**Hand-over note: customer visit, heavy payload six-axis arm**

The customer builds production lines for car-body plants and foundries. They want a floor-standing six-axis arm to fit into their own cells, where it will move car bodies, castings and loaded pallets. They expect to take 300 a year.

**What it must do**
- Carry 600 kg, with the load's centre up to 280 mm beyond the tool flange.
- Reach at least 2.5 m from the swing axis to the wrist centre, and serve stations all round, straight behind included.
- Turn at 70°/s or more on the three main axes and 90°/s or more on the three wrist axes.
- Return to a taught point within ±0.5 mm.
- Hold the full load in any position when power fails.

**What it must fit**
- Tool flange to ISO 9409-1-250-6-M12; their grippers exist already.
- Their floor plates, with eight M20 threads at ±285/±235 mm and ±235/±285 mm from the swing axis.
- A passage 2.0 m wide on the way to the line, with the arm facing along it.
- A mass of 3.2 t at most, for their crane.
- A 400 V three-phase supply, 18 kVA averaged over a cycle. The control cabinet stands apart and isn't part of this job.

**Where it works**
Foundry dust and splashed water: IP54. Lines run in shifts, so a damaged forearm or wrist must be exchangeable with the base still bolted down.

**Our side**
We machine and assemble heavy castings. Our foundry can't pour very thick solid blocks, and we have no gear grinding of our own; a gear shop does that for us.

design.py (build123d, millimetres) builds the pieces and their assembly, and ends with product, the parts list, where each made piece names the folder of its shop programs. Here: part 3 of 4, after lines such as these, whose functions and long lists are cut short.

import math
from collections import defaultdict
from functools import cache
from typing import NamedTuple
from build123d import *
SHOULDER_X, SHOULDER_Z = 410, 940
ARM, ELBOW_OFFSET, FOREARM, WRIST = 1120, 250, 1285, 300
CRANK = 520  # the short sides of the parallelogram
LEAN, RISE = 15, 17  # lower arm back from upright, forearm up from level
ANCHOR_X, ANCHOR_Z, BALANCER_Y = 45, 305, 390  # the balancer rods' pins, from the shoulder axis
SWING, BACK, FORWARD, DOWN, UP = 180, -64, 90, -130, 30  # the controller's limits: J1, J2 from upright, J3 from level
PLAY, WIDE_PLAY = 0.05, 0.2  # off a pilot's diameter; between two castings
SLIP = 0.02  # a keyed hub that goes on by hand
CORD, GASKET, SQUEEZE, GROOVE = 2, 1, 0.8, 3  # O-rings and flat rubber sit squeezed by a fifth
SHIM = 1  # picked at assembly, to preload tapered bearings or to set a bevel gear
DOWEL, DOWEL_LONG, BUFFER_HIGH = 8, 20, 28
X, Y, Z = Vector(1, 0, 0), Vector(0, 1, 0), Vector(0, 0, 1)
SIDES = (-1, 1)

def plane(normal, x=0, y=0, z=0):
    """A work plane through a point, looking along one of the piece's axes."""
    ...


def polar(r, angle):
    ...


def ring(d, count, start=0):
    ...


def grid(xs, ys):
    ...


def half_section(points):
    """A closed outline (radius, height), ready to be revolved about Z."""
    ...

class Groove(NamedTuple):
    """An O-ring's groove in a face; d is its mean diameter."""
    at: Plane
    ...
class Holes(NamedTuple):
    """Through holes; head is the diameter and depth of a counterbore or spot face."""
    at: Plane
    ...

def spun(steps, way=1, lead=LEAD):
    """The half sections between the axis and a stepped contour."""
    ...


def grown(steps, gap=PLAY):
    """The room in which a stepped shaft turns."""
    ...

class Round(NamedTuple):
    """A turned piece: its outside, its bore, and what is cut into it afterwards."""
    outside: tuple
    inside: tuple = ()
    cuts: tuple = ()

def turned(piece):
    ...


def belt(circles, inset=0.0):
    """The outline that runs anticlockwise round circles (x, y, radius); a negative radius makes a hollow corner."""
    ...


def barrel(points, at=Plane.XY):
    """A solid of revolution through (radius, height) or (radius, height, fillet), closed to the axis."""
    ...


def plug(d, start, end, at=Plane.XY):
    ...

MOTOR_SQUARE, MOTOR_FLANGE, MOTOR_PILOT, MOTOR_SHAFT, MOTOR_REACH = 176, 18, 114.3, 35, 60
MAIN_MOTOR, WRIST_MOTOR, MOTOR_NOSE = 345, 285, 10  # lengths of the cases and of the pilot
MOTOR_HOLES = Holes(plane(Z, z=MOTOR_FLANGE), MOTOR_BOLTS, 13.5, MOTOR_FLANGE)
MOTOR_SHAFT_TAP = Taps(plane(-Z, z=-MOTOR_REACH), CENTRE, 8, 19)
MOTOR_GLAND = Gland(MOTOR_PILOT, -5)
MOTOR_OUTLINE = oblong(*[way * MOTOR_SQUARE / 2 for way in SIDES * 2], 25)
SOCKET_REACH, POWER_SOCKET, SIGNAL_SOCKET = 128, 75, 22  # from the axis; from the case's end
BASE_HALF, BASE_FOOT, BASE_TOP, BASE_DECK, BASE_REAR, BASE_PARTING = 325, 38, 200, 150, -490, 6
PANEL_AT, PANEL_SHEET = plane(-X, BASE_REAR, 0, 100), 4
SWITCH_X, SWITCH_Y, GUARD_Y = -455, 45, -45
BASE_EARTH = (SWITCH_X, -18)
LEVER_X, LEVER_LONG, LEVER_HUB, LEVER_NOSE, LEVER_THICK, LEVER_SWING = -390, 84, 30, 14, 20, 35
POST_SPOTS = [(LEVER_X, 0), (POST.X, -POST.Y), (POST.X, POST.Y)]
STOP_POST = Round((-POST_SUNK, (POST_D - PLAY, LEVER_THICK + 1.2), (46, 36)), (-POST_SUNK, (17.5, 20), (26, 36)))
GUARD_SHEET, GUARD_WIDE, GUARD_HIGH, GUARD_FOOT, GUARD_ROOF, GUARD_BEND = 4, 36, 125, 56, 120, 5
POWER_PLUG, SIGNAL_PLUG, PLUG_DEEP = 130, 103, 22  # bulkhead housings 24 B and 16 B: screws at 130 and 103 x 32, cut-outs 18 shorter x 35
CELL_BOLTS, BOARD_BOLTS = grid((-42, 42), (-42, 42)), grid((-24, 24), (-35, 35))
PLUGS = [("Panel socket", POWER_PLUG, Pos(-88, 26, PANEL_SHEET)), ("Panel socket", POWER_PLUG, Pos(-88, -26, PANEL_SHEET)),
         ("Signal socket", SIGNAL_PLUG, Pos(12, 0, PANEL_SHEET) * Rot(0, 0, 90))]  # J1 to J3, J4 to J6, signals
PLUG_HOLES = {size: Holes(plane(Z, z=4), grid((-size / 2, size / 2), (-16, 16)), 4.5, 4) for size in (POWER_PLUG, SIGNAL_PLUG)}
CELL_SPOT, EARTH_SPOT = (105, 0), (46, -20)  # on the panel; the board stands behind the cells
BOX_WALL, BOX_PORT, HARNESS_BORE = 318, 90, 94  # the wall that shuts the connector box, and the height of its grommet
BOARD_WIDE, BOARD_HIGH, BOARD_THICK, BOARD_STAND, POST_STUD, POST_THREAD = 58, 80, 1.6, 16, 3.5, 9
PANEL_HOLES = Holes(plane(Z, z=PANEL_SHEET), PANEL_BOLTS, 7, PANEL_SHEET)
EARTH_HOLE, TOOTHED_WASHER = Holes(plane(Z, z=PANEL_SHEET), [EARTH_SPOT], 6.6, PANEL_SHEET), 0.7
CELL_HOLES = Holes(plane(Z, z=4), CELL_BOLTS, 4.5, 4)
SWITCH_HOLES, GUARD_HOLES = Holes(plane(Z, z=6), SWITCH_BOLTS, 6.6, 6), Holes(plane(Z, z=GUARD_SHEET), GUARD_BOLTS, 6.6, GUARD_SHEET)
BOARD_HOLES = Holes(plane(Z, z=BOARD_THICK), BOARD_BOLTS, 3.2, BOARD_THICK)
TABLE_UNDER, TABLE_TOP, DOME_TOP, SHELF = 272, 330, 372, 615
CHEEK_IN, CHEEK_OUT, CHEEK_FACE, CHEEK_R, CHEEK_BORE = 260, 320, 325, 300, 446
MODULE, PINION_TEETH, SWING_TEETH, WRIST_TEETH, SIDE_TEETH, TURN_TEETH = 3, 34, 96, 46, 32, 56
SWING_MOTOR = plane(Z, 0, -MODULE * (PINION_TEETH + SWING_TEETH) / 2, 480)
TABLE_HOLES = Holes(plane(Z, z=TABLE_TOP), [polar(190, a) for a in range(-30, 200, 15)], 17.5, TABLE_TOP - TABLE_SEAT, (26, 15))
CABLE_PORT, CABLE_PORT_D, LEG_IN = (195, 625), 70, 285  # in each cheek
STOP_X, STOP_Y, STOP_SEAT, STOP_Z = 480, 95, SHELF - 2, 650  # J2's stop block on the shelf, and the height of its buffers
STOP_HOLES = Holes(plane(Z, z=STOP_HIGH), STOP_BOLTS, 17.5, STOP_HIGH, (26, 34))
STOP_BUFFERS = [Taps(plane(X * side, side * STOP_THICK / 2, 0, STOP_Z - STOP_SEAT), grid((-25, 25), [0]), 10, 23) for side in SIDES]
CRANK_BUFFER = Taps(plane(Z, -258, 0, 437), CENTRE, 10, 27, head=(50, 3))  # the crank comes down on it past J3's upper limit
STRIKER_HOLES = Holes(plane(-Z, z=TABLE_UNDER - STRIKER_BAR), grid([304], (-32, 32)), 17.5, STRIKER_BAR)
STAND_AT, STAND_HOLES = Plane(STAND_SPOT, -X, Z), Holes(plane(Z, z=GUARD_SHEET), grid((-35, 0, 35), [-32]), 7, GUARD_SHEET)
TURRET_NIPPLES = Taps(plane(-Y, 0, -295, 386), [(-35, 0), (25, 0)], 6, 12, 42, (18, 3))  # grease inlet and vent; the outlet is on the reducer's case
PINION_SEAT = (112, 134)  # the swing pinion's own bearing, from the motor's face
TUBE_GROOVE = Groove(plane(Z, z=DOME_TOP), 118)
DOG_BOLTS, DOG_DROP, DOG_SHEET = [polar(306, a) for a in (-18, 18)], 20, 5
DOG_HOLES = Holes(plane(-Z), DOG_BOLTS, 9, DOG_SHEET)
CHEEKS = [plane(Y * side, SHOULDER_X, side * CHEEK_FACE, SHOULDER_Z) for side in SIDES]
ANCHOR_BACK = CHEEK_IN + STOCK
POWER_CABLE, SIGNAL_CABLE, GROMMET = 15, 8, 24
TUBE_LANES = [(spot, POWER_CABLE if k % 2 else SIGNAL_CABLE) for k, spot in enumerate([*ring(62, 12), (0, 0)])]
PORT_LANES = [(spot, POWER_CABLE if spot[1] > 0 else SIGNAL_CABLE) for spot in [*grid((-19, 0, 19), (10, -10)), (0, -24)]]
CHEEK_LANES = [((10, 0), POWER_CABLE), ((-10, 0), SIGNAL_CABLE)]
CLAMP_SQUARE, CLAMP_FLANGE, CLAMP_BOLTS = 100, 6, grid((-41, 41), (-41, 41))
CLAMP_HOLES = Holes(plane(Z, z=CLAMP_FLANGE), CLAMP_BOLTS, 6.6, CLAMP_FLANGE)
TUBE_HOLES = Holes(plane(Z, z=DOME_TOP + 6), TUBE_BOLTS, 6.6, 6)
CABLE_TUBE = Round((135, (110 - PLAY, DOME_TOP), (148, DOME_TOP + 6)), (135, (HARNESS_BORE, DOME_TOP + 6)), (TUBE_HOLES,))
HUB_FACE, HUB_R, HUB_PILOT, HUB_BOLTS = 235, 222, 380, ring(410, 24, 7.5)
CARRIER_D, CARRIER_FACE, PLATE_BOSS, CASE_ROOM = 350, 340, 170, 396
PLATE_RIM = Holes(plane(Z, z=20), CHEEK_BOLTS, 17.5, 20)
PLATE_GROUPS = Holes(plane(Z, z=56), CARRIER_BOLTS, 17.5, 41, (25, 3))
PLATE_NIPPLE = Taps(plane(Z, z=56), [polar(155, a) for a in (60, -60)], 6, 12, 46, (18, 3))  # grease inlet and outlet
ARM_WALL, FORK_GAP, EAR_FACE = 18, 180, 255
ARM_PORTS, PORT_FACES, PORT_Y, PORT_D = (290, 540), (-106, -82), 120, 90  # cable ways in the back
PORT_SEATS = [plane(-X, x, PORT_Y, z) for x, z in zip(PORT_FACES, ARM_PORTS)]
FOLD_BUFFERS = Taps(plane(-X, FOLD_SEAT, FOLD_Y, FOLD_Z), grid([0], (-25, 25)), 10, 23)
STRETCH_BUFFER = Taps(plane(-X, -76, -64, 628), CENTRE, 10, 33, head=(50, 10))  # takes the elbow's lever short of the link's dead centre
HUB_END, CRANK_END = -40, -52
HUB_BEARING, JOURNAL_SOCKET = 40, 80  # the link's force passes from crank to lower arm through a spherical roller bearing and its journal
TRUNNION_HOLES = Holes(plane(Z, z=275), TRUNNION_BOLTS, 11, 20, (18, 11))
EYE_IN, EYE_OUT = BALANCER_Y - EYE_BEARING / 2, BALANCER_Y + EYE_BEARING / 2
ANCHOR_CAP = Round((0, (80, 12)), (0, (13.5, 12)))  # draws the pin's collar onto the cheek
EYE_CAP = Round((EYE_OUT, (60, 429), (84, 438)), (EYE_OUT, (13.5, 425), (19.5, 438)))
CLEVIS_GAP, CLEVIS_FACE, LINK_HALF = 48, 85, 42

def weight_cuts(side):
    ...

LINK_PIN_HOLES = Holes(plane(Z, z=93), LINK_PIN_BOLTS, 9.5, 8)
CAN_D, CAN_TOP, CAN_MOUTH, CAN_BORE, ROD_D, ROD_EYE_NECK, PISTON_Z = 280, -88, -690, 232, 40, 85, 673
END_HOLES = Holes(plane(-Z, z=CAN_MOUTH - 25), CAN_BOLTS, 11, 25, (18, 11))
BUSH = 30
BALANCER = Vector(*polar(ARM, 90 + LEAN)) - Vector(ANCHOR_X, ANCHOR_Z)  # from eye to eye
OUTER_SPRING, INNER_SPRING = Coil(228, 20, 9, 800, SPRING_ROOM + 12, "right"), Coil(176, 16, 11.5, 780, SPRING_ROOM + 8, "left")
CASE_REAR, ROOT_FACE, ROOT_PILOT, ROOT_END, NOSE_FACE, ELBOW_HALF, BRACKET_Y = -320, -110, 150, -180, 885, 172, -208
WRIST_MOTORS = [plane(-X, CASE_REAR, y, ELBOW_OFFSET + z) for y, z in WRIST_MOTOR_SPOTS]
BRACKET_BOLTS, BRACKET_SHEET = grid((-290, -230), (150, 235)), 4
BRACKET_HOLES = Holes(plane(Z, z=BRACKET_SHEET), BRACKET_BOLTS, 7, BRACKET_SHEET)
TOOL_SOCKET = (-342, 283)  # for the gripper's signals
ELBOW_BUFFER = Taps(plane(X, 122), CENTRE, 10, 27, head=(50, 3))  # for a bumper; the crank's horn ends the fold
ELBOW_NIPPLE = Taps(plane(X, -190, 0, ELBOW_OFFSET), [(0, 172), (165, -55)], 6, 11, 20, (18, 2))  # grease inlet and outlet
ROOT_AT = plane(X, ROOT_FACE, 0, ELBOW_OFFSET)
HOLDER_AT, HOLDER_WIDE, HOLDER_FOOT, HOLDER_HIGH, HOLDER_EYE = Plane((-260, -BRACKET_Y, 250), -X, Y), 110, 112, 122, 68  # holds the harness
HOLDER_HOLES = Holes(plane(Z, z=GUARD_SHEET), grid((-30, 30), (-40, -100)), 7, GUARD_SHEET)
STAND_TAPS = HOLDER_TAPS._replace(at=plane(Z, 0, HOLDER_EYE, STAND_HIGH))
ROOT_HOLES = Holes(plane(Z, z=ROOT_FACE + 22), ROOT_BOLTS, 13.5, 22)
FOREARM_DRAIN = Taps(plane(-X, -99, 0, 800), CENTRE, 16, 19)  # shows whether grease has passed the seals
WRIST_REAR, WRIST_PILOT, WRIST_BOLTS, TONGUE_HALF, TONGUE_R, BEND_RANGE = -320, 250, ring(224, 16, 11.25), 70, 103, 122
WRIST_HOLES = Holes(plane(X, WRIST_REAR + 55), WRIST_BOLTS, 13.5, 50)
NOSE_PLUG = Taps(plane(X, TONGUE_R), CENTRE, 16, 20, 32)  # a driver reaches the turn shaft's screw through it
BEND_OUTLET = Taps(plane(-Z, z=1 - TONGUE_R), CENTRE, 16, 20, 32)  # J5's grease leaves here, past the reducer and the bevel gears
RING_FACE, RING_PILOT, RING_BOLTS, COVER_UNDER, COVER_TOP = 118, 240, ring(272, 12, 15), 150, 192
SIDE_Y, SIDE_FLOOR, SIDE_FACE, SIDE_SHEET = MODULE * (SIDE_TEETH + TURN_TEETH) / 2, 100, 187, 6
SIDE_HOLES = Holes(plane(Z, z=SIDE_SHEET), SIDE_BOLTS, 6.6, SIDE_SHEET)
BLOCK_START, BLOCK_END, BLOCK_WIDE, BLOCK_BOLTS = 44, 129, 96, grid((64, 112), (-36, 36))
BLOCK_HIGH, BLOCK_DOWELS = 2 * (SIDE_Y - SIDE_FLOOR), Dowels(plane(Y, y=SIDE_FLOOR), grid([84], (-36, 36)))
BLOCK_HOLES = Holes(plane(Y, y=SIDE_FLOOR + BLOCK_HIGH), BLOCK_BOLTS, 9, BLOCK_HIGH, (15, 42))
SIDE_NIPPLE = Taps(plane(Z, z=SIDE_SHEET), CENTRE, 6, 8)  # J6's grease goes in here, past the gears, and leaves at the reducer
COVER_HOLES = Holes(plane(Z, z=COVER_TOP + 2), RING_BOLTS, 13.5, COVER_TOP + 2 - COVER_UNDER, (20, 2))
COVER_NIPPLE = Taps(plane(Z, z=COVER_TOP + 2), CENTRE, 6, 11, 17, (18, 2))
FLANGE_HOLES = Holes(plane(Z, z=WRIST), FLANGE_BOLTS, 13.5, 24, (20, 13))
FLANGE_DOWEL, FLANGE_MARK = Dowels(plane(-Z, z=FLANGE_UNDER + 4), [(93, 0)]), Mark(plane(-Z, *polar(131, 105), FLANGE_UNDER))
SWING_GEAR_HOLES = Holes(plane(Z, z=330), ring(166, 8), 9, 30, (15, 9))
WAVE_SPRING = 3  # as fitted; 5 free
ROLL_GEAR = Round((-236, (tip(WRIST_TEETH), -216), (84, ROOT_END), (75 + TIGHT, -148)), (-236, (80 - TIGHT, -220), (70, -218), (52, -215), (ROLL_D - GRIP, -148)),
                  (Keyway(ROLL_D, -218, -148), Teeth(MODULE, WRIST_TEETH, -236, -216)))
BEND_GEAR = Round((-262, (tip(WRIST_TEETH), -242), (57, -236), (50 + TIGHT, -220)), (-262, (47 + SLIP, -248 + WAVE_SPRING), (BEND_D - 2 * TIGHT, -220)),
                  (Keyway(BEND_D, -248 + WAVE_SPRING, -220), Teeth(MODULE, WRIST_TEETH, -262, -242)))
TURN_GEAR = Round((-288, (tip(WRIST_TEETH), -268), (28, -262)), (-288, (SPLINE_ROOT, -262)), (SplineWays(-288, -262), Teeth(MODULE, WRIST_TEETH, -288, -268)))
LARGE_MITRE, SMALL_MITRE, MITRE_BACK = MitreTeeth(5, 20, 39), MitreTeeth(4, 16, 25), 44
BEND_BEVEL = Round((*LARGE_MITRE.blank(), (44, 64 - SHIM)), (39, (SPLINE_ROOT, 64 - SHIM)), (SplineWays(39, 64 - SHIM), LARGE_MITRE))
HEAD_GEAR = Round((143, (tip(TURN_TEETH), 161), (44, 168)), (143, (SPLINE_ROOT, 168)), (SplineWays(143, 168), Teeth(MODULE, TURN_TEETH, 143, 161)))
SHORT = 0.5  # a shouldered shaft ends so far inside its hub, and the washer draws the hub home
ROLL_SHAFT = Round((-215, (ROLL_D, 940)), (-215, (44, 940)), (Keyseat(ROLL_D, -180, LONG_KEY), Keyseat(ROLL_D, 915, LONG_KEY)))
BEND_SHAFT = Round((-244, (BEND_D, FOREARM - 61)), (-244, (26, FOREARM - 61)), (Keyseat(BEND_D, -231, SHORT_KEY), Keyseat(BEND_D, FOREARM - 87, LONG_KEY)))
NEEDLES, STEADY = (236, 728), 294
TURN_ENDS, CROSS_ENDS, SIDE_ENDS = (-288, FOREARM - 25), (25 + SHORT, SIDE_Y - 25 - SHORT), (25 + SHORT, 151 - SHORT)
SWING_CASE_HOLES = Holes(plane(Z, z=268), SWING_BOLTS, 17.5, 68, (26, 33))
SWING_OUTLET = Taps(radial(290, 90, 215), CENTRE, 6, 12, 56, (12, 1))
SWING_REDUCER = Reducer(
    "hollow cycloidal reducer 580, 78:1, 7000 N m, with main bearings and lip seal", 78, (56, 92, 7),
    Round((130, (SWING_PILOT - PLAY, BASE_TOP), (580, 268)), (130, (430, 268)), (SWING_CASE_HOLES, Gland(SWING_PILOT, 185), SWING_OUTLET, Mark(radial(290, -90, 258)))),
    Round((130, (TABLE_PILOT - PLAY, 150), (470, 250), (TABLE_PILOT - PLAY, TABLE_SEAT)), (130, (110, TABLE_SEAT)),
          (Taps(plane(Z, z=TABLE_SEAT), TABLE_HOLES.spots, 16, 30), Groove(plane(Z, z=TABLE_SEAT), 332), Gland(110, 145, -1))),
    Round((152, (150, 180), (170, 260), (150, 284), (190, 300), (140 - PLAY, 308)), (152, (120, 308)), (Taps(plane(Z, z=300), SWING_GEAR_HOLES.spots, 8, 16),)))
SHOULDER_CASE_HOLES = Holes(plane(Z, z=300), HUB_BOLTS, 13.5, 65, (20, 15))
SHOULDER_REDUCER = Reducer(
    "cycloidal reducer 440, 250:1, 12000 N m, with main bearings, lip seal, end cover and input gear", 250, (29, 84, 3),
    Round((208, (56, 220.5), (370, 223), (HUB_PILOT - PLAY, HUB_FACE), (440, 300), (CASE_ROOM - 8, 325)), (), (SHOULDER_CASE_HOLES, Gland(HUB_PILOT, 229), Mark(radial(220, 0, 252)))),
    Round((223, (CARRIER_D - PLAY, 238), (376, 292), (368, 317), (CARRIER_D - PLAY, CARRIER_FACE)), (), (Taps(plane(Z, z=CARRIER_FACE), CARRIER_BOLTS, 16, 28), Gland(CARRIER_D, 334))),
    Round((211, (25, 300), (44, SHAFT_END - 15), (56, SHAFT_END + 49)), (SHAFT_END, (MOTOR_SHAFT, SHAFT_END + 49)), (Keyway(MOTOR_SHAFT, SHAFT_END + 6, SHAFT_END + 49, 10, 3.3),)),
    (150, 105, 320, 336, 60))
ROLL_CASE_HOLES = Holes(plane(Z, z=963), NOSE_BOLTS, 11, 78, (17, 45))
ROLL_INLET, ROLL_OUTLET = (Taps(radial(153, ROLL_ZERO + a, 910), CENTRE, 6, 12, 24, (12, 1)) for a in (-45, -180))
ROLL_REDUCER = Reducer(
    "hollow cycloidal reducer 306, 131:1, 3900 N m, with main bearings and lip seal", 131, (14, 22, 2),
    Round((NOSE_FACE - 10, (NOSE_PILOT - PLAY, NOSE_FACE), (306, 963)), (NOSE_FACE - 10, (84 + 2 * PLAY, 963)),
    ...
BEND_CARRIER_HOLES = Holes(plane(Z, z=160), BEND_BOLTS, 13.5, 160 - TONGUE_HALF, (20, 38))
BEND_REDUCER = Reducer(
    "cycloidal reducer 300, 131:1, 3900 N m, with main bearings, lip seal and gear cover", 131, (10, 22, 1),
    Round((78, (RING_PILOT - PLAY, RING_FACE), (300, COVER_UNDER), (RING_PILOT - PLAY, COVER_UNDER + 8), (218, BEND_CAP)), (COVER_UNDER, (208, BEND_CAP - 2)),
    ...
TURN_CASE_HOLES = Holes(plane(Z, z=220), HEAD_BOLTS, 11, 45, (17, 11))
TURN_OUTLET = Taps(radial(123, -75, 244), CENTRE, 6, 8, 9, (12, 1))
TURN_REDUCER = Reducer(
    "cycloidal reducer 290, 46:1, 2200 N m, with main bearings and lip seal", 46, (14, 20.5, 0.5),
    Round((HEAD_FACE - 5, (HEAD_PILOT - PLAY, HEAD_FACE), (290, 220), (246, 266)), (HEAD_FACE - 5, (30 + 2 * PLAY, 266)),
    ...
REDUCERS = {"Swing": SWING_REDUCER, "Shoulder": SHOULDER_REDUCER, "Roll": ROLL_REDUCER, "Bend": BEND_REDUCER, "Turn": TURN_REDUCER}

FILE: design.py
def make_o_ring(seal):
    """Its round cord, in the middle of the groove that squeezes it."""
    high = SQUEEZE * CORD
    spot = (seal.d / 2, -high / 2) if isinstance(seal, Groove) else ((seal.d - seal.way * high) / 2, 0)
    with BuildPart() as o_ring:
        with BuildSketch(Plane.XZ):
            with Locations(spot):
                Circle(CORD / 2)
        revolve(axis=Axis.Z)
    return o_ring.part


def rotor_steps(length):
    """Shaft, front bearing, magnets, rear bearing, brake hub and encoder stub."""
    return -MOTOR_REACH, (MOTOR_SHAFT, -7), (40, 2), (80, 20), (48, 26), (108, length - 66), (40, length - 62), (62, length - 46), (24, length), (10, length + 20)


def make_motor_case(length):
    with BuildPart() as case:
        extrude(Face(belt(MOTOR_OUTLINE)), MOTOR_FLANGE, Z)
        for across, start, end in ((174, MOTOR_FLANGE, 45), (168, 45, length - 95), (174, length - 95, length)):  # end shields and stator
            with BuildSketch(Plane.XY.offset(start)) as octagon:
                RegularPolygon(across / 2, 8, major_radius=False, rotation=22.5)
                fillet(octagon.vertices(), 8)
            extrude(amount=end - start)
        revolve(spun((-MOTOR_NOSE, (MOTOR_PILOT - PLAY, 1))), Axis.Z)
        MOTOR_GLAND.cut()
        for back, d in ((POWER_SOCKET, 44), (SIGNAL_SOCKET, 28)):  # keyed sockets, with their plugs
            add(barrel([(d / 2, 80), (d / 2, 96), (d / 2 - 4, 96), (d / 2 - 4, 102), (d / 2, 102), (d / 2, 118), (d / 2 - 6, SOCKET_REACH)], plane(-Y, z=length - back)))
        revolve(spun(grown(rotor_steps(length)), lead=0), Axis.Z, mode=Mode.SUBTRACT)
        add([plug(110, 24, length - 64), plug(140, length - 40, length)], mode=Mode.SUBTRACT)  # air gap, brake room
        MOTOR_HOLES.cut()
    return case.part


def make_motor_rotor(length):
    with BuildPart() as rotor:
        revolve(spun(rotor_steps(length)), Axis.Z)
        with BuildSketch(Plane((MOTOR_SHAFT / 2 - 5, 0, -32), Z, X)):
            SlotOverall(40, 10 - SLIP)
        extrude(amount=8)
        MOTOR_SHAFT_TAP.cut()
    return rotor.part


def make_motor_brake():
    return turned(Round((-40, (140, -16), (120, -8), (136, 0)), (-40, (25, 0))))


def make_motor_encoder():
    return turned(Round((0, (84, 4), (70, 30)), (0, (26, 2), (11, 22))))


def make_encoder_cap():
    with BuildPart() as cap:
        with BuildSketch() as octagon:
            RegularPolygon(86, 8, major_radius=False, rotation=22.5)
            fillet(octagon.vertices(), 14)
        extrude(amount=24)
        fillet(cap.faces().sort_by(Axis.Z)[-1].edges(), 7)
        add(barrel([(62, 20), (56, 40, 6)]))
        add([plug(150, 0, 20), plug(100, 20, 36)], mode=Mode.SUBTRACT)
    return cap.part


def make_reducer_case(unit):
    with BuildPart() as case:
        add(turned(unit.case))
        for inner in (unit.carrier, unit.drive):
            revolve(spun(grown(inner.outside), lead=0), Axis.Z, mode=Mode.SUBTRACT)
    return case.part


def make_reducer_carrier(unit):
    with BuildPart() as carrier:
        add(turned(unit.carrier))
        if unit.planets:
            circle, d, start, end, first = unit.planets
            shafts = [plane(Z, *spot) for spot in ring(circle, 3, first)]
            add([plug(d + 6, start - 2, end + 10, at) for at in shafts], mode=Mode.SUBTRACT)
            add([barrel([(12, start - 5), (12, start), (d / 2, start), (d / 2, end), (d / 4, end), (d / 4, end - 2), (10, end - 2), (10, end + 2)], at) for at in shafts])
        revolve(spun(grown(unit.drive.outside), lead=0), Axis.Z, mode=Mode.SUBTRACT)
    return carrier.part


def make_reducer_input(unit):
    return turned(unit.drive)


def make_grommet(steps, lanes):
    with BuildPart() as grommet:
        revolve(spun(steps, lead=0), Axis.Z)
        for spot, cable in lanes:
            Holes(plane(Z, z=steps[-1][1]), [spot], cable, steps[-1][1] - steps[0]).cut()
    return grommet.part


def make_cheek_grommet():
    wall, lip = CHEEK_OUT - LEG_IN, CABLE_PORT_D + 6
    return make_grommet((-3, (lip, 0), (CABLE_PORT_D, wall), (lip, wall + 3)), CHEEK_LANES)


def make_harness_clamp():
    with BuildPart() as clamp:
        with BuildSketch():
            RectangleRounded(CLAMP_SQUARE, CLAMP_SQUARE, 9)
        extrude(amount=CLAMP_FLANGE)
        add(plug(PORT_D - 4, CLAMP_FLANGE - GROMMET, 0))
        for spot, cable in PORT_LANES:
            Holes(CLAMP_HOLES.at, [spot], cable, GROMMET).cut()
        CLAMP_HOLES.cut()
    return clamp.part


def make_tube_liner():
    r = HARNESS_BORE / 2
    with BuildPart() as liner:
        revolve(half_section([(r - 4, -8), (r + 6, -8), (r + 6, 0), (r, 0), (r, 30), (r - 4, 30)]), Axis.Z)
        fillet(liner.edges().filter_by(GeomType.CIRCLE).group_by(Axis.Z)[0].sort_by(SortBy.RADIUS)[0], 7)
    return liner.part


def make_buffer():
    with BuildPart() as buffer:
        add(barrel([(5, -20), (5, 0), (23, 0), (23, 5), (21, BUFFER_HIGH, 6)]))
    return buffer.part


def make_grease_nipple():
    with BuildPart() as nipple:
        revolve(half_section([(0, -5.5), (3, -5.5), (3, 3), (2.4, 4.4), (2.4, 5.8), (3.25, 6.8), (3.25, 8), (1.6, 10.5), (0, 10.5)]), Axis.Z)
        with BuildSketch():
            RegularPolygon(4.5, 6, major_radius=False)
        extrude(amount=3)
    return nipple.part


def make_screw_plug(m):
    with BuildPart() as part:
        revolve(spun((-m, (m, 0))), Axis.Z)
        with BuildSketch():
            RegularPolygon(m / 4, 6, major_radius=False)
        extrude(amount=-m / 2, mode=Mode.SUBTRACT)
    return part.part


def bulkhead(size, contacts):
    """A housing with its insert; contacts are groups of (spots, diameter)."""
    with BuildPart() as socket:
        for wide, high, start, end in ((size + 10, 43, 0, 4), (size - 10, 40, 4, 28), (size - 20, 33, -PLUG_DEEP, 0)):
            with BuildSketch(Plane.XY.offset(start)):
                RectangleRounded(wide, high, 4)
            extrude(amount=end - start)
        with BuildSketch(Plane.XY.offset(28)):
            RectangleRounded(size - 16, 34, 2)
            for spots, d in contacts:
                with Locations(*spots):
                    Circle(d / 2, mode=Mode.SUBTRACT)
        extrude(amount=-16, mode=Mode.SUBTRACT)
        PLUG_HOLES[size].cut()
    return socket.part


def make_panel_socket():  # five modules for the phases of three motors, one for their brakes
    return bulkhead(POWER_PLUG, [(grid(range(-37, 30, 15), (-8, 8)), 6), (grid((35, 41), (-8, 0, 8)), 2.5)])


def make_signal_socket():
    return bulkhead(SIGNAL_PLUG, [(grid(range(-33, 34, 6), range(-10, 11, 4)), 1.6)])


def make_earth_terminal():
    with BuildPart() as terminal:
        with BuildSketch():
            Circle(5.5)
            Rectangle(5, 14, align=(Align.CENTER, Align.MAX))
            Circle(3.25, mode=Mode.SUBTRACT)
        extrude(amount=1)
        add(plug(6, 9, 16, plane(-Y, z=3.2)))
    return terminal.part


def make_battery_box():
    with BuildPart() as box:
        for wide, start, end in ((95, 0, 4), (74, 4, 70), (76, 70, 76)):
            with BuildSketch(Plane.XY.offset(start)):
                RectangleRounded(wide, wide, 6)
            extrude(amount=end - start)
        add(plug(14, -8, 0))
        CELL_HOLES.cut()
    return box.part


def make_swing_switch():
    with BuildPart() as switch:
        for deep, wide, start, end in ((40, 74, 0, 6), (40, 42, 6, 70), (32, 32, 70, 92)):
            with BuildSketch(Plane.XY.offset(start)):
                RectangleRounded(deep, wide, 4)
            extrude(amount=end - start)
        add(plug(28, 15, 30, plane(X, z=50)))  # its face looks at the dog
        SWITCH_HOLES.cut()
    return switch.part


def make_tool_socket():
    return turned(Round((-22, (20, 0), (30, 4), (22, 18)), (6, (16, 18))))


def hexagon(across, high, bore):
    with BuildPart() as part:
        with BuildSketch():
            RegularPolygon(across / 2, 6, major_radius=False)
            Circle(bore / 2, mode=Mode.SUBTRACT)
        extrude(amount=high)
    return part.part


def make_socket_nut():
    return hexagon(26, 5, 20)


def make_board_post():
    with BuildPart() as post:
        add(hexagon(5.5, BOARD_STAND, 3))
        add(plug(3, -POST_STUD, BOARD_STAND - POST_THREAD))
    return post.part


# ================================================================ where the links stand
HOME = Location()
FLIP = Rot(180, 0, 0)
SHOULDER_AT = Pos(SHOULDER_X, 0, SHOULDER_Z)
ARM_AT, CRANK_AT = SHOULDER_AT * Rot(0, -LEAN, 0), SHOULDER_AT * Rot(0, -RISE, 0)
ELBOW_AT = ARM_AT * Pos(0, 0, ARM) * Rot(0, LEAN - RISE, 0)
LINK_AT = CRANK_AT * Pos(-CRANK, 0, 0) * Rot(0, RISE - LEAN, 0)
FOREARM_AT = ELBOW_AT * plane(X, z=ELBOW_OFFSET).location
WRIST_AT = ELBOW_AT * Pos(FOREARM, 0, ELBOW_OFFSET)
AHEAD, RIGHT, LEFT = (WRIST_AT * plane(way).location for way in (X, -Y, Y))
ASTERN = AHEAD * FLIP
SIDE_AT = WRIST_AT * plane(X, y=SIDE_Y).location
BALANCER_LEAN = Rot(0, math.degrees(math.atan2(BALANCER.X, BALANCER.Y)), 0)
BOX_GROMMET, TUBE_GROMMET = Pos(-BOX_WALL, 0, BOX_PORT) * Rot(0, 90, 0), Pos(0, 0, DOME_TOP + 5 - GROMMET)
ARM_CLAMPS = ARM_AT * PORT_SEATS[0].location * Rot(0, 0, 180), ARM_AT * PORT_SEATS[1].location
TURRET_CLAMP = STAND_AT.location * STAND_TAPS.at.location * Rot(0, 0, -90)
ELBOW_CLAMP = ELBOW_AT * Pos(HOLDER_AT.origin + Y * HOLDER_EYE + Z * GUARD_SHEET / 2)
OUTWARD = {side: plane(Y * side).location for side in SIDES}

# ================================================================ the order of assembly, which also places every copy
places, bodies, joins, joints, couples, springs, loops = defaultdict(list), defaultdict(list), [], [], [], [], []


def along(at, way=Z):
    """A direction of a placed frame."""
    return (at * Pos(way)).position - at.position


def point(at, x=0, y=0, z=0):
    return [round(v, 4) for v in (at * Pos(x, y, z)).position]


def copy(piece, body, at):
    places[piece].append(at)
    bodies[body].append(f"{piece}-{len(places[piece])}")
    return bodies[body][-1]


def last(piece):
    return f"{piece}-{len(places[piece])}"


def put(copies, way=None, travel=150, path=None):
    step = {"put": [copies] if isinstance(copies, str) else list(copies)}
    if path:
        return {**step, "path": [list(move) for move in path]}
    return step if way is None else {**step, "from": list(way), "travel": travel}


def pressed(piece, body, at, into):
    # Bought bushes, seals and grommets, and the bores of the 6204 bearings, have their seats' size: the interference lies in their own tolerance
    joins.append([copy(piece, body, at), into, "press"])
    return last(piece)


def screw(size):
    """From M6 up they are class 12.9, and go in with thread lock."""
    return f"Screw {size}" + ", thread lock" * (int(size[1:].split("x")[0]) >= 6)


def screws(size, body, at, holes, path=None):
    seats = [at * holes.at.location * Pos(*spot, -holes.head[1]) for spot in holes.spots]
    return put([copy(screw(size), body, seat) for seat in seats], along(seats[0]), int(size.split("x")[1]) + holes.head[1] + 4, path)


def screws_from_aside(size, body, at, holes):
    """Screws that are laid in from the left and the right, and then run home."""
    seats = [at * holes.at.location * Pos(*spot, 0) for spot in holes.spots]
    out = along(seats[0]) * (int(size.split("x")[1]) + 4)
    return [put([copy(screw(size), body, seat) for seat in seats if seat.position.Y * side > 0], path=[out, Y * side * 300]) for side in SIDES]


def screwed_in(piece, body, at, taps):
    seats = [at * taps.at.location * Pos(*spot, -taps.head[1]) for spot in taps.spots]
    return put([copy(piece, body, seat) for seat in seats], along(seats[0]), 30)


def greasing(body, at, taps):
    """A nipple in the inlet and a plug in the outlet."""
    return [screwed_in(piece, body, at, taps._replace(spots=[spot])) for piece, spot in zip(("Grease nipple", "Outlet plug"), taps.spots)]


def bearing(size, at, shaft, housing):
    """Both rings; shaft and housing are each a body and the copy that the ring is pressed to, or None where it slides. Housings are warmed, so that no press goes through the balls."""
    return [pressed(f"Bearing {size} {part}", body, at, seat) if seat else copy(f"Bearing {size} {part}", body, at) for part, (body, seat) in (("inner", shaft), ("outer", housing))]


def dowels(body, at, holes, into, turn=0):
    """The last one is a diamond pin, turned until its relief looks to the other pin or to the pilot."""
    seats = [at * holes.at.location * Pos(*spot, -holes.depth) * Rot(0, 0, turn) for spot in holes.spots]
    return put([pressed("Diamond pin" if seat is seats[-1] else "Dowel pin", body, seat, into) for seat in seats], along(seats[0]), 20)


def harness_clamp(body, at):
    return [put(copy("Harness clamp", body, at), along(at), 30), screws("M6x16", body, at, CLAMP_HOLES)]


def small_mitre(body, at):
    """A turn bevel gear on its splines, with the shim that sets its mesh."""
    return [put(copy("Shim ring 20", body, at * Pos(0, 0, MITRE_BACK - SHIM)), -along(at), 30), put(copy("Turn bevel gear", body, at), -along(at), 30),
            *end_screw(body, at * Pos(0, 0, SMALL_MITRE.front) * FLIP)]


def key(body, at, seat, path=None):
    return put(copy(f"Key 6x{seat.length}", body, at * seat.floor.location), along(at, X), 12, path)


def end_screw(body, face):
    return [put(copy("Shaft washer", body, face), along(face), 15), put(copy(screw("M8x20"), body, face * Pos(0, 0, 2)), along(face), 25)]


def hinge(name, on, moves, at, axis=Z, **more):
    joints.append({"name": name, "type": "hinge", "on": on, "moves": moves, "at": point(at), "axis": list(along(at, axis)), **more})


def couple(follows, drive, ratio, follower, driver, **more):
    couples.append({"follows": follows, "drive": drive, "ratio": ratio, "between": [follower, driver], **more})


def in_mesh(gear, gear_teeth, pinion):
    """A motor pinion's place, turned until its teeth lie in the gear's gaps."""
    toward = lambda a, b: math.degrees(math.atan2((b.position - a.position).dot(along(a, Y)), (b.position - a.position).dot(along(a, X))))
    tooth = along(gear).dot(along(pinion)) * toward(gear, pinion) * gear_teeth / 360
    return pinion * Rot(0, 0, toward(pinion, gear) - (0.5 - tooth) * 360 / PINION_TEETH)


motors = {}


def motor(axis, kind, body, at, rotor):
    """A servo motor as sold, with its brake and encoder."""
    end = at * Pos(0, 0, MAIN_MOTOR if kind == "Main" else WRIST_MOTOR)
    parts = [copy(f"{kind} motor stator", body, at), copy(f"{kind} motor rotor", f"{axis} rotor", rotor), copy(f"{kind} motor O ring", body, at * MOTOR_GLAND.at.location),
             *(copy(f"{kind} motor {part}", body, end) for part in ("brake", "encoder", "cap"))]
    motors[axis] = {"by": parts[:2], "end": end, "body": body}
    hinge(f"{axis} rotor", body, f"{axis} rotor", at)
    return parts


def geared_motor(axis, kind, body, at, pinion, gear, gear_teeth, gear_joint, carried_in=None):
    mesh = in_mesh(places[gear][0], gear_teeth, at * FLIP)
    steps = [put(copy(pinion, f"{axis} rotor", mesh))]
    if carried_in:
        steps.append(put(bearing("6212", mesh * Pos(0, 0, PINION_SEAT[0]), (f"{axis} rotor", last(pinion)), (body, carried_in)), along(at), 140))
    steps += [put(motor(axis, kind, body, at, mesh * FLIP), along(at), 70), put(copy(screw("M8x35"), f"{axis} rotor", mesh * Pos(0, 0, 80)), along(mesh), 145)]
    couple(f"{axis} rotor", gear_joint, -round(along(at).dot(along(places[gear][0]))) * gear_teeth / PINION_TEETH, last(pinion), last(gear))
    return [{"group": f"{axis} motor", "steps": steps}, put(f"@{axis} motor", along(at), 200), screws("M12x40", body, at, MOTOR_HOLES, [along(at) * (MAIN_MOTOR + 75), Y * -600])]


def sealed(kind, part, body, at):
    """A reducer's case or carrier, with its O-rings."""
    # Flange sealant closes the screw holes that lie inside a ring; it is not drawn
    return [copy(f"{kind} reducer {part}", body, at), *(copy(f"{kind} reducer O ring {seal.d}", body, at * seal.at.location) for seal in REDUCERS[kind].seals(part))]


def reducer(kind, at, case, carrier, drive, spin=0):
    return [*sealed(kind, "case", case, at), *sealed(kind, "carrier", carrier, at), copy(f"{kind} reducer input", drive, at * Rot(0, 0, spin))]


def geared_down(kind, unit, joint, drive):
    couple(drive, joint, unit.ratio, last(f"{kind} reducer input"), last(f"{kind} reducer {'case' if unit.planets else 'carrier'}"), unit=True)


def base_steps():
    panel, switch, guard = PANEL_AT.offset(SQUEEZE * GASKET).location, Pos(SWITCH_X, SWITCH_Y, BASE_TOP), Pos(SWITCH_X, GUARD_Y, BASE_TOP)
    board, cells = panel * Pos(*CELL_SPOT, -BOARD_STAND) * FLIP, panel * Pos(*CELL_SPOT, PANEL_SHEET)
    earth, bond = panel * Pos(*EARTH_SPOT, 0), Pos(*BASE_EARTH, BASE_TOP) * Rot(0, 0, -90)
    posts = [Pos(*spot, BASE_TOP) for spot in POST_SPOTS]
    hinge("swing stop", "base", "swing stop", posts[0] * Pos(0, 0, LEVER_THICK / 2), range=[-LEVER_SWING, LEVER_SWING])
    return [
        put(copy("Base", "base", HOME)), put(pressed("Tube grommet", "base", BOX_GROMMET, "Base-1"), -X, 220),
        {"group": "panel", "steps": [
            put(copy("Connector panel", "base", panel)), put([copy(piece, "base", panel * at) for piece, _, at in PLUGS], -X, 40),
            *(screws("M4x8", "base", panel * at, PLUG_HOLES[size]) for _, size, at in PLUGS), put(copy("Battery box", "base", cells), -X, 30), screws("M4x8", "base", cells, CELL_HOLES),
            put(copy("Earth terminal", "base", earth * FLIP), X, 20), put(copy(screw("M6x16"), "base", earth * FLIP * Pos(0, 0, 1)), X, 25),
            *(put(copy(piece, "base", earth * Pos(0, 0, PANEL_SHEET + z)), -X, 90) for piece, z in (("Toothed washer", 0), ("Earth terminal", TOOTHED_WASHER), ("Earth nut", TOOTHED_WASHER + 1))),
            put([copy("Board post", "base", board * Pos(*spot, -BOARD_STAND)) for spot in BOARD_BOLTS], X, 20),
            put(copy("Backup board", "base", board), X, 20), screws("M3x8", "base", board, BOARD_HOLES)]},
        put(copy("Panel gasket", "base", PANEL_AT.location), -X, 20), put("@panel", -X, 60), screws("M6x16", "base", panel, PANEL_HOLES),
        *(put(copy(piece, "base", bond * Pos(0, 0, z)), Z, 25) for piece, z in (("Toothed washer", 0), ("Earth terminal", TOOTHED_WASHER), (screw("M6x16"), TOOTHED_WASHER + 1))),
        put([copy("Swing stop", "swing stop", posts[0] * Pos(0, 0, WIDE_PLAY)), *(copy("Post buffer", "base", at) for at in posts[1:])], Z, 30),
        put([copy("Stop post", "base", at) for at in posts], Z, 40), put([copy(screw("M16x50"), "base", at * Pos(0, 0, STOP_POST.inside[1][1])) for at in posts], Z, 70),
        put(copy("Swing switch", "base", switch), Z, 30), screws("M6x16", "base", switch, SWITCH_HOLES),
        put(copy("Switch guard", "base", guard), Z, 30), screws("M6x16", "base", guard, GUARD_HOLES)]


def anchor_steps(side):
    pin = SHOULDER_AT * Pos(ANCHOR_X, 0, ANCHOR_Z) * OUTWARD[side]
    cap = pin * Pos(0, 0, ANCHOR_BACK) * FLIP
    return [put(pressed("Anchor pin", "turret", pin, "Turret-1"), along(pin), 90), put(copy("Anchor cap", "turret", cap), along(cap), 20),
            put(copy(screw("M12x40"), "turret", cap * Pos(0, 0, ANCHOR_CAP.outside[1][1])), along(cap), 50)]


def turret_steps():
    dog, block, stand = Pos(0, 0, TABLE_UNDER - DOG_DROP - DOG_SHEET), Pos(STOP_X, STOP_Y, STOP_SEAT), STAND_AT.location
    ports = [plane(Y * side, CABLE_PORT[0], side * LEG_IN, CABLE_PORT[1]).location for side in SIDES]
    hinge("J1", "base", "turret", Pos(0, 0, BASE_TOP), range=[-SWING, SWING])
    hinge("J1 input", "turret", "J1 input", Pos(0, 0, BASE_TOP))
    steps = [
        put(reducer("Swing", HOME, "base", "turret", "J1 input"), Z), screws("M16x60", "base", HOME, SWING_CASE_HOLES), screwed_in("Outlet plug", "base", HOME, SWING_OUTLET),
        put(copy("Swing gear", "J1 input", HOME), Z, 40), screws("M8x35", "J1 input", HOME, SWING_GEAR_HOLES),
        {"group": "turret", "steps": [
            put(copy("Turret", "turret", HOME)), put(copy("Striker", "turret", HOME), -Z, 30), screws("M16x50", "turret", HOME, STRIKER_HOLES),
            put([copy("Dog spacer", "turret", Pos(*spot, TABLE_UNDER - DOG_DROP)) for spot in DOG_BOLTS], -Z, 30),
            put(copy("Swing dog", "turret", dog), -Z, 60), screws("M8x35", "turret", dog, DOG_HOLES),
            put(copy("Stop block", "turret", block), Z, 30), screws("M16x60", "turret", block, STOP_HOLES), *(screwed_in("Stop buffer", "turret", block, taps) for taps in STOP_BUFFERS),
            screwed_in("Stop buffer", "turret", HOME, CRANK_BUFFER), *greasing("turret", HOME, TURRET_NIPPLES), *anchor_steps(-1), *anchor_steps(1),
            *(put(pressed("Cheek grommet", "turret", at, "Turret-1"), along(at), 50) for at in ports)]},
        put("@turret", Z), screws("M16x60", "turret", HOME, TABLE_HOLES),
        {"group": "cable tube", "steps": [put(copy("Cable tube", "turret", HOME)), put(pressed("Tube liner", "turret", Pos(0, 0, CABLE_TUBE.outside[0]), "Cable tube-1"), -Z, 40)]},
        put(copy("O ring 118", "turret", TUBE_GROOVE.at.location), Z, 20), put("@cable tube", Z, 270), screws("M6x16", "turret", HOME, TUBE_HOLES),
        put(pressed("Tube grommet", "turret", TUBE_GROMMET, "Cable tube-1"), Z, 40),
        put(copy("Harness stand", "turret", stand), Z, 30), screws("M6x16", "turret", stand, STAND_HOLES), *harness_clamp("turret", TURRET_CLAMP)]
    geared_down("Swing", SWING_REDUCER, "J1", "J1 input")
    return steps


def shoulder_steps():
    # The controller also keeps the angle between lower arm and forearm from 50 to 160 degrees, which two ranges can't say
    hinge("J2", "turret", "lower arm", SHOULDER_AT * Pos(0, HUB_FACE + 30, 0), Y, range=[BACK + LEAN, FORWARD + LEAN])
    hinge("J3", "turret", "crank", SHOULDER_AT * Pos(0, -HUB_FACE - 30, 0), -Y, range=[DOWN - RISE, UP - RISE])
    steps = [
        {"group": "lower arm", "steps": [
            put(copy("Lower arm", "lower arm", ARM_AT)),
            put(bearing("BS2-2216", ARM_AT * plane(Y, y=HUB_END).location, ("crank", "Crank journal-1"), ("lower arm", "Lower arm-1")), -Y, 50),
            *(step for at in ARM_CLAMPS for step in harness_clamp("lower arm", at)), *(screwed_in("Stop buffer", "lower arm", ARM_AT, taps) for taps in (FOLD_BUFFERS, STRETCH_BUFFER))]},
        {"group": "arm and crank", "steps": [
            put(copy("Crank", "crank", CRANK_AT)), put(pressed("Crank journal", "crank", CRANK_AT * OUTWARD[1], "Crank-1"), Y, JOURNAL_SOCKET + 20),
            put("@lower arm", Y, 400)]},  # the ram reaches through the arm's open hub, and bears on the inner ring
        put("@arm and crank", Z, 700)]
    for side, axis, body, frame, cheek in ((-1, "J3", "crank", CRANK_AT, CHEEKS[0]), (1, "J2", "lower arm", ARM_AT, CHEEKS[1])):
        fixed, turning, plate, out = SHOULDER_AT * OUTWARD[side], frame * OUTWARD[side], cheek.location, Y * side
        seat = plate * Pos(0, 0, PLATE_BOSS)
        unit = [*sealed("Shoulder", "case", body, turning), *sealed("Shoulder", "carrier", "turret", fixed), copy("Shoulder reducer input", f"{axis} rotor", fixed)]
        steps += [put(unit, out, 350), screws("M12x70", body, turning, SHOULDER_CASE_HOLES),
                  put(copy("Shoulder plate", "turret", plate), out, 260), screws("M16x50", "turret", plate, PLATE_RIM), screws("M16x60", "turret", plate, PLATE_GROUPS),
                  put(motor(axis, "Main", "turret", seat * Rot(0, 0, 90 + 90 * side), seat), out, 90), screws("M12x40", "turret", seat, MOTOR_HOLES),
                  *greasing("turret", plate, PLATE_NIPPLE)]
        geared_down("Shoulder", SHOULDER_REDUCER, axis, f"{axis} rotor")
    return steps

def wrist_steps():
    """The wrist is built on a bench, with the two inner shafts standing out of it. For repair it comes off with the forearm."""
    fore = along(AHEAD)
    cross, bend, head = LEFT * Rot(0, 0, 180 / SMALL_MITRE.count), RIGHT * Rot(0, 0, 180 / LARGE_MITRE.count), AHEAD * Rot(0, 0, 180 / TURN_TEETH)
    outer = cross * Pos(0, 0, SIDE_Y) * FLIP
    toe = Pos(0, 0, SMALL_MITRE.front) * FLIP
    rim, cover = (WRIST_AT * plane(Y, y=SIDE_FACE + lift).location for lift in (0, SQUEEZE * GASKET))
    hinge("J4", "forearm", "wrist", AHEAD * Pos(0, 0, WRIST_REAR - 35), range=[-360, 360])
    hinge("J5", "wrist", "fork", RIGHT * Pos(0, 0, RING_FACE), range=[-BEND_RANGE, BEND_RANGE])
    hinge("J6", "fork", "flange", AHEAD * Pos(0, 0, 230), range=[-360, 360])
    for name, on, at in (("J5 input", "wrist", RIGHT * Pos(0, 0, 110)), ("bend shaft", "wrist", AHEAD * Pos(0, 0, -96)), ("J6 input", "fork", AHEAD * Pos(0, 0, 183)),
                         ("side shaft", "fork", SIDE_AT * Pos(0, 0, 86)), ("cross shaft", "wrist", LEFT * Pos(0, 0, 66)), ("turn shaft", "wrist", AHEAD * Pos(0, 0, -51))):
        hinge(name, on, name, at)
    groups = [
        {"group": "hollow bevel", "steps": [
            put(copy("Hollow bevel gear", "bend shaft", ASTERN)),
            put(bearing("6204", ASTERN * Pos(0, 0, MITRE_BACK), ("turn shaft", "Turn shaft-1"), ("bend shaft", "Hollow bevel gear-1")), fore, 40)]},
        {"group": "bend shaft", "steps": [
            put(pressed("Bend shaft", "bend shaft", FOREARM_AT, "Hollow bevel gear-1")),
            *(put(pressed("Needle bearing", "bend shaft", FOREARM_AT * Pos(0, 0, z), "Bend shaft-1"), way, 520) for z, way in zip(NEEDLES, (-fore, fore))),
            put(pressed("Steady bush", "bend shaft", ASTERN * Pos(0, 0, STEADY), "Bend shaft-1"), fore, 270),
            put(bearing("61910", ASTERN * Pos(0, 0, STEADY), ("bend shaft", "Steady bush-1"), ("wrist", None)), fore, 270), key("bend shaft", FOREARM_AT, BEND_SHAFT.cuts[1])]},
        {"group": "cross shaft", "steps": [
            put(pressed("Cross sleeve", "wrist", LEFT, "Wrist body-1")), put(copy("Cross shaft", "cross shaft", cross), Y, 100),
            *(put(bearing("6204", LEFT * Pos(0, 0, z), ("cross shaft", "Cross shaft-1"), ("wrist", "Cross sleeve-1")), way, 50) for z, way in ((MITRE_BACK, -Y), (74, Y))),
            *small_mitre("cross shaft", cross), *small_mitre("cross shaft", outer)]},
        {"group": "side shaft", "steps": [
            put(copy("Bearing block", "fork", WRIST_AT)), put(copy("Side shaft", "side shaft", SIDE_AT), fore, 130),
            *(put(bearing("6204", SIDE_AT * Pos(0, 0, z), ("side shaft", "Side shaft-1"), ("fork", "Bearing block-1")), way, 50) for z, way in ((BLOCK_START, -fore), (BLOCK_END - 14, fore))),
            *small_mitre("side shaft", SIDE_AT),
            put(copy("Side pinion", "side shaft", SIDE_AT), fore, 40), *end_screw("side shaft", SIDE_AT * Pos(0, 0, SIDE_ENDS[1] + SHORT))]},
        {"group": "bend reducer", "steps": [
            put(reducer("Bend", RIGHT, "fork", "wrist", "J5 input", 180 / LARGE_MITRE.count)), put(copy("Shim ring 20", "J5 input", bend * Pos(0, 0, BEND_BEVEL.outside[-1][1])), Y, 40),
            put(copy("Bend bevel gear", "J5 input", bend), Y, 40), *end_screw("J5 input", bend * Pos(0, 0, LARGE_MITRE.front) * FLIP)]},
        {"group": "turn reducer", "steps": [
            put(reducer("Turn", AHEAD, "fork", "flange", "J6 input", 180 / TURN_TEETH)), screwed_in("Outlet plug", "fork", AHEAD, TURN_OUTLET),
            put(copy("Head gear", "J6 input", head), -fore, 40), *end_screw("J6 input", head * Pos(0, 0, HEAD_GEAR.outside[0]) * FLIP)]}]
    steps = [
        put(copy("Wrist body", "wrist", WRIST_AT)), put("@hollow bevel", path=[fore * 62, Y * -150]),
        *(put(bearing("6010", ASTERN * Pos(0, 0, z), ("bend shaft", "Hollow bevel gear-1"), ("wrist", "Wrist body-1")), -fore, 260) for z in (80, 96)),
        put(copy("Shim ring 63", "wrist", ASTERN * Pos(0, 0, 112)), -fore, 220), put(pressed("Bearing sleeve", "wrist", ASTERN, "Wrist body-1"), -fore, 220), put("@bend shaft", -fore, 280),
        put(copy("Turn shaft", "turn shaft", FOREARM_AT), -fore, 1560), put(copy("Shim ring 20", "turn shaft", ASTERN * Pos(0, 0, MITRE_BACK - SHIM)), path=[fore * 34, Y * -130]),
        put(copy("Turn bevel gear", "turn shaft", ASTERN), path=[fore * 34, Y * -130]),
        put(copy("Shaft washer", "turn shaft", ASTERN * toe), path=[fore * 20, Y * -100]), put(copy(screw("M8x20"), "turn shaft", ASTERN * toe * Pos(0, 0, 2)), fore, 160),
        *(screwed_in("Screw plug", "wrist", WRIST_AT, tap) for tap in (NOSE_PLUG, BEND_OUTLET)), put(copy("Wrist fork", "fork", WRIST_AT), fore, 300), put("@cross shaft", Y, 200),
        put(pressed("Fork seal", "fork", LEFT * Pos(0, 0, 80.5) * FLIP, "Wrist fork-1"), Y, 130), put(bearing("61915", LEFT * Pos(0, 0, 81), ("wrist", "Cross sleeve-1"), ("fork", "Wrist fork-1")), Y, 130),
        put("@bend reducer", -Y, 150), screws("M12x70", "wrist", RIGHT, BEND_CARRIER_HOLES),
        put(copy("Round cover", "fork", RIGHT), -Y, 50), screws("M12x90", "fork", RIGHT, COVER_HOLES), screwed_in("Grease nipple", "fork", RIGHT, COVER_NIPPLE),
        put("@turn reducer", fore, 80), screws("M10x50", "fork", AHEAD, TURN_CASE_HOLES),
        dowels("fork", WRIST_AT, BLOCK_DOWELS, "Wrist fork-1", 90), put("@side shaft", Y, 130), screws("M8x35", "fork", WRIST_AT, BLOCK_HOLES),
        put(copy("Cover gasket", "fork", rim), Y, 30), put(copy("Long cover", "fork", cover), Y, 30), screws("M6x16", "fork", cover, SIDE_HOLES),
        screwed_in("Grease nipple", "fork", cover, SIDE_NIPPLE)]
    # The wrist is a differential: rolling it turns the bend and turn shafts too, and bending it the cross shaft. A couple follows one joint only
    geared_down("Bend", BEND_REDUCER, "J5", "J5 input")
    couple("bend shaft", "J5 input", 1, "Hollow bevel gear-1", "Bend bevel gear-1")
    geared_down("Turn", TURN_REDUCER, "J6", "J6 input")
    couple("side shaft", "J6 input", -TURN_TEETH / SIDE_TEETH, "Side pinion-1", "Head gear-1")
    couple("cross shaft", "side shaft", 1, "Turn bevel gear-2", "Turn bevel gear-3")
    couple("turn shaft", "cross shaft", 1, "Turn bevel gear-4", "Turn bevel gear-1")
    return [*groups, {"group": "wrist", "steps": steps}]


def forearm_steps():
    fore, aside = along(FOREARM_AT), along(FOREARM_AT, X)
    hinge("elbow", "lower arm", "forearm", ELBOW_AT, -Y)
    hinge("roll shaft", "forearm", "roll shaft", FOREARM_AT * Pos(0, 0, ROOT_END + 16))
    wrist = wrist_steps()
    steps = [
        put(copy("Forearm", "forearm", FOREARM_AT)), put(reducer("Roll", FOREARM_AT, "forearm", "wrist", "roll shaft"), fore, 60),
        screws("M10x50", "forearm", FOREARM_AT, ROLL_CASE_HOLES), put("@roll shaft", -fore, 1150),
        screwed_in("Grease nipple", "forearm", FOREARM_AT, ROLL_INLET), screwed_in("Outlet plug", "forearm", FOREARM_AT, ROLL_OUTLET), screwed_in("Screw plug", "forearm", FOREARM_AT, FOREARM_DRAIN),
        put("@roll gear", -fore, 90), put("@wrist", fore, 1300), *screws_from_aside("M12x70", "wrist", WRIST_AT, WRIST_HOLES),
        key("bend shaft", FOREARM_AT, BEND_SHAFT.cuts[0], [aside * 6, fore * -80]), put("@bend gear", -fore, 90),  # warmed to 100 C, it slides on by hand and shrinks tight
        put(copy("Wave spring", "bend shaft", FOREARM_AT * Pos(0, 0, BEND_GEAR.inside[1][1] - WAVE_SPRING)), -fore, 60),
        put(bearing("6204", FOREARM_AT * Pos(0, 0, BEND_GEAR.outside[0]), ("turn shaft", "Turn shaft-1"), ("bend shaft", None)), -fore, 60),
        put(copy("Turn gear", "turn shaft", FOREARM_AT), -fore, 40),
        *end_screw("turn shaft", FOREARM_AT * Pos(0, 0, TURN_GEAR.outside[0]) * FLIP)]
    shaft = [put(copy("Roll shaft", "roll shaft", FOREARM_AT)), *(key("roll shaft", FOREARM_AT, seat) for seat in ROLL_SHAFT.cuts)]
    roll_gear = [put(pressed("Roll gear", "roll shaft", FOREARM_AT, "Roll shaft-1")),
                 *(put(bearing("61915", FOREARM_AT * Pos(0, 0, ROOT_END + z), ("roll shaft", "Roll gear-1"), ("forearm", "Forearm-1")), fore, 50) for z in (0, 16))]
    bend_gear = [put(pressed("Bend gear", "bend shaft", FOREARM_AT, "Bend shaft-1")),
                 put(bearing("6010", FOREARM_AT * Pos(0, 0, ROLL_GEAR.outside[0]), ("bend shaft", "Bend gear-1"), ("roll shaft", "Roll gear-1")), fore, 30)]
    geared_down("Roll", ROLL_REDUCER, "J4", "roll shaft")
    return [*wrist, *({"group": name, "steps": group} for name, group in (("roll shaft", shaft), ("roll gear", roll_gear), ("bend gear", bend_gear), ("forearm", steps)))]


def pivot_steps(size, seal, at, inner, eye_copy, pins, depth, seal_depth):
    """A pair of tapered roller bearings, packed with grease for life, and their seals, put into an eye from both sides."""
    steps = []
    for side, pin in zip(SIDES, pins):
        out = at * OUTWARD[side]
        steps += [put(bearing(size, out * Pos(0, 0, depth), (inner, pin), eye_copy), Y * side, 70),
                  put(pressed(seal, eye_copy[0], out * Pos(0, 0, seal_depth), eye_copy[1]), Y * side, 40)]
    return steps


def shimmed_steps(pin, shim, face, size, holes, body, at):
    """A flanged pin or sleeve goes in with its shim on its shank."""
    steps = [put(copy(pin, body, at)), put(copy(shim, body, at * Pos(0, 0, face)), -along(at), 140)]
    return [{"group": f"shimmed {last(pin)}", "steps": steps}, put(f"@shimmed {last(pin)}", along(at), 140), screws(size, body, at, holes)]


def elbow_steps():
    bracket, holder = ELBOW_AT * plane(-Y, y=BRACKET_Y).location, ELBOW_AT * HOLDER_AT.location
    groups = forearm_steps()
    steps = [put(copy("Elbow housing", "forearm", ELBOW_AT)), put(copy("O ring 200", "forearm", ELBOW_AT * ROOT_AT.location), along(FOREARM_AT), 20),
             put("@forearm", along(FOREARM_AT), 450), *screws_from_aside("M12x40", "forearm", FOREARM_AT, ROOT_HOLES)]
    for axis, seat, spin, part in zip(("J4", "J5", "J6"), WRIST_MOTORS, (0, -90, 90), ("Roll", "Bend", "Turn")):
        group, *fitting = geared_motor(axis, "Wrist", "forearm", ELBOW_AT * seat.location * Rot(0, 0, spin), f"{part} pinion", f"{part} gear", WRIST_TEETH, f"{part.lower()} shaft")
        groups.append(group)
        steps += fitting
    socket = bracket * Pos(*TOOL_SOCKET, 0)
    groups.append({"group": "bracket", "steps": [put(copy("Cable bracket", "forearm", bracket)), put(copy("Tool socket", "forearm", socket * Pos(0, 0, BRACKET_SHEET)), -Y, 40),
                                                 put(copy("Socket nut", "forearm", socket * FLIP), Y, 30)]})
    steps += [put("@bracket", -Y, 50), screws("M6x16", "forearm", bracket, BRACKET_HOLES),
              put(copy("Harness holder", "forearm", holder), Y, 30), screws("M6x16", "forearm", holder, HOLDER_HOLES),
              *harness_clamp("forearm", ELBOW_CLAMP),
              screwed_in("Stop buffer", "forearm", ELBOW_AT, ELBOW_BUFFER), *greasing("forearm", ELBOW_AT, ELBOW_NIPPLE),
              *pivot_steps("30216", "Elbow seal", ELBOW_AT, "lower arm", ("forearm", "Elbow housing-1"), ("Trunnion-1", "Trunnion-2"), ELBOW_HALF - 44, ELBOW_HALF - 13)]
    return [*groups, {"group": "upper arm", "steps": steps}, put("@upper arm", along(ARM_AT), 400),
            *(step for side in SIDES for step in shimmed_steps("Trunnion", "Trunnion shim", EAR_FACE, "M10x30", TRUNNION_HOLES, "lower arm", ARM_AT * Pos(0, 0, ARM) * OUTWARD[side]))]


def link_steps():
    ends = (("crank", CRANK_AT * Pos(-CRANK, 0, 0)), ("forearm", ELBOW_AT * Pos(-CRANK, 0, 0)))
    hinge("link", "crank", "link", LINK_AT, Y)
    loops.append({"between": ["link", "forearm"], "at": point(LINK_AT, z=ARM), "axis": [0, 1, 0]})
    link = [put(copy("Link", "link", LINK_AT))]
    for body, at in ends:
        link += pivot_steps("30210", "Link seal", at, body, ("link", "Link-1"), (None, None), LINK_HALF - 32, LINK_HALF - 9)
    steps = [{"group": "link", "steps": link}, put("@link", path=[along(CRANK_AT, -X) * 100, along(CRANK_AT, Vector(-350, 0, 350))])]
    for body, at in ends:
        steps += [put(copy("Link pin", body, at * OUTWARD[-1]), -Y, 200), screws("M8x20", body, at * OUTWARD[-1], LINK_PIN_HOLES),
                  *shimmed_steps("Link sleeve", "Link shim", CLEVIS_FACE, "M8x20", LINK_PIN_HOLES, body, at * OUTWARD[1])]
    for side, piece in zip(SIDES, ("Right counterweight", "Left counterweight")):
        _, holes, tap = weight_cuts(side)
        steps += [put(copy(piece, "crank", CRANK_AT), Y * side, 60), screws("M20x240", "crank", CRANK_AT, holes), screwed_in("Stop buffer", "crank", CRANK_AT, tap)]
    return steps


def balancer_steps(side):
    hand, number, out = ("right", 1, -Y) if side < 0 else ("left", 2, Y)
    can, rod, turn = f"{hand} can", f"{hand} rod", BALANCER_LEAN * Rot(0, 0, 90 - 90 * side)
    top = Pos(ELBOW_AT.position + out * BALANCER_Y) * turn
    foot = SHOULDER_AT * Pos(ANCHOR_X, side * BALANCER_Y, ANCHOR_Z) * turn
    anchor, trunnion, up = places["Anchor pin"][number - 1], places["Trunnion"][number - 1], along(top)
    seat, guide = top * Pos(0, 0, CAN_MOUTH + 6), top * Pos(0, 0, CAN_MOUTH - 25)
    hinge(can, "lower arm", can, top, Y)
    joints.append({"name": rod, "type": "slide", "on": can, "moves": rod, "at": point(seat), "axis": list(-up), "range": [-36, 274]})  # J2 ends the stroke
    loops.append({"between": [rod, "turret"], "at": point(foot), "axis": [0, 1, 0]})
    # A press holds the springs while piston and rod eye are screwed on, with thread lock; a jack draws the eyes onto their pins
    inside = [
        put(copy("End plate", can, top)), put(pressed("Guide tube", can, guide, last("End plate")), up, 50),
        put(pressed("Guide bush", can, guide, last("Guide tube")), -up, 50), put(pressed("Guide bush", can, guide * Pos(0, 0, 170 - BUSH), last("Guide tube")), up, 50),
        put([copy("Outer spring", can, seat), copy("Inner spring", can, seat)], up, 200), put(copy("Balancer rod", rod, foot), up, 650),
        put(copy("Piston", rod, foot * Pos(0, 0, PISTON_Z)), up, 50), put(copy("Rod eye", rod, foot), -up, 50),
        put(copy("Balancer can", can, top), up, 620), screws("M10x30", can, top, END_HOLES),
        put(bearing("NNF5010", trunnion * Pos(0, 0, EYE_IN), ("lower arm", f"Trunnion-{number}"), (can, last("Balancer can"))), out, 80),
        put(bearing("NNF5010", anchor * Pos(0, 0, EYE_IN), ("turret", f"Anchor pin-{number}"), (rod, last("Rod eye"))), out, 80)]
    for piece, spring in (("Outer spring", OUTER_SPRING), ("Inner spring", INNER_SPRING)):
        springs.append({"copy": last(piece), "from": [can, point(seat)], "to": [rod, point(seat, z=spring.fitted)]})
    steps = [{"group": f"{hand} balancer", "steps": inside}, put(f"@{hand} balancer", out, 200)]
    for body, at in (("lower arm", trunnion), ("turret", anchor)):
        steps += [put(copy("Eye cap", body, at), out, 40), put(copy(screw("M12x40"), body, at * Pos(0, 0, EYE_CAP.inside[1][1])), out, 60)]
    return steps


order = [*base_steps(), *turret_steps(), *shoulder_steps(), *elbow_steps(), *link_steps(), *balancer_steps(-1), *balancer_steps(1),
         *geared_motor("J1", "Main", "turret", SWING_MOTOR.location * Rot(0, 0, -90), "Swing pinion", "Swing gear", SWING_TEETH, "J1 input", "Turret-1"),
         {"group": "tool flange", "steps": [put(copy("Tool flange", "flange", AHEAD)), dowels("flange", AHEAD, FLANGE_DOWEL, "Tool flange-1")]},
         put("@tool flange", along(AHEAD), 30), screws("M12x40", "flange", AHEAD, FLANGE_HOLES)]


# ================================================================ harness
def socket_end(axis, back):
    at = motors[axis]["end"] * plane(-Y, y=-SOCKET_REACH, z=-back).location
    return [motors[axis]["body"], point(at), list(-along(at))]


def past(body, frame, spots):
    return [[body, point(frame, *spot)] for spot in spots]


def gripped(body, grommet, spot):
    return [[body, point(grommet, *spot, z), list(along(grommet))] for z in (-3, GROMMET + 3)]


def clamped(body, clamp, spot):
    return gripped(body, clamp * Pos(0, 0, CLAMP_FLANGE - GROMMET), spot)


def plug_end(socket, x):
    return ["base", point(PANEL_AT.offset(SQUEEZE * GASKET).location * PLUGS[socket][2], x, 0, -PLUG_DEEP), [1, 0, 0]]


SLACK_LOOP = [(-195, -45, 68, -50), (-100, -165, 52, -35), (50, -200, 52, 10), (185, -110, 52, 80), (115, -4, 54, 172)]  # x, y, z, heading


def up_the_base(lane, plug_back):
    """Out of the connector box, round a slack loop under the reducer, and up the cable tube: 1.1 m lie free between the grommets, for 180 degrees each way."""
    u, v = TUBE_LANES[lane][0]
    loop = [Vector(x, y, z + u) + Vector(*polar(v, heading - 90)) for x, y, z, heading in SLACK_LOOP]
    return [plug_back, *gripped("base", BOX_GROMMET, (-u, -v)), *past("base", HOME, loop), ["turret", [u, v, 140], [0, 0, 1]], *gripped("turret", TUBE_GROMMET, (u, v))]


def signal_end(lane):
    """The signal cables leave their socket one above the other, as they lie in the grommet."""
    rank = sorted(spot for spot, d in TUBE_LANES if d == SIGNAL_CABLE).index(TUBE_LANES[lane][0])
    return plug_end(2, 11 * (rank - 3))


def up_the_arm(lane):
    """From the turret's clamp in a free loop behind the shoulder, through the lower arm, and in a second loop to the clamp on the elbow housing."""
    p, q = spot = PORT_LANES[lane][0]
    inward = ARM_CLAMPS[0] * Pos(0, 0, CLAMP_FLANGE) * Rot(0, 180, 0)
    return [*past("turret", HOME, [(-25 - q, 100 + p / 2, 470 - p)]), *clamped("turret", TURRET_CLAMP, spot),
            *past("turret", HOME, [(-170 - q, 290 + p, 800), (-180 - q, 335 + p, 1050 + q), (40, 190 + p, 1175 + q)]),
            *gripped("lower arm", inward, spot), *past("lower arm", ARM_AT, [(35 - q, PORT_Y + p, sum(ARM_PORTS) / 2)]), *clamped("lower arm", ARM_CLAMPS[1], spot),
            *past("lower arm", ARM_AT, [(-230, 150 + p, 580 - q), (-430 - q, 195 + p, 790)]),
            *past("forearm", ELBOW_AT, [(-400 + p, 225 + q, -60), (-280 + p, 258 + q, 110)]), *clamped("forearm", ELBOW_CLAMP, spot)]
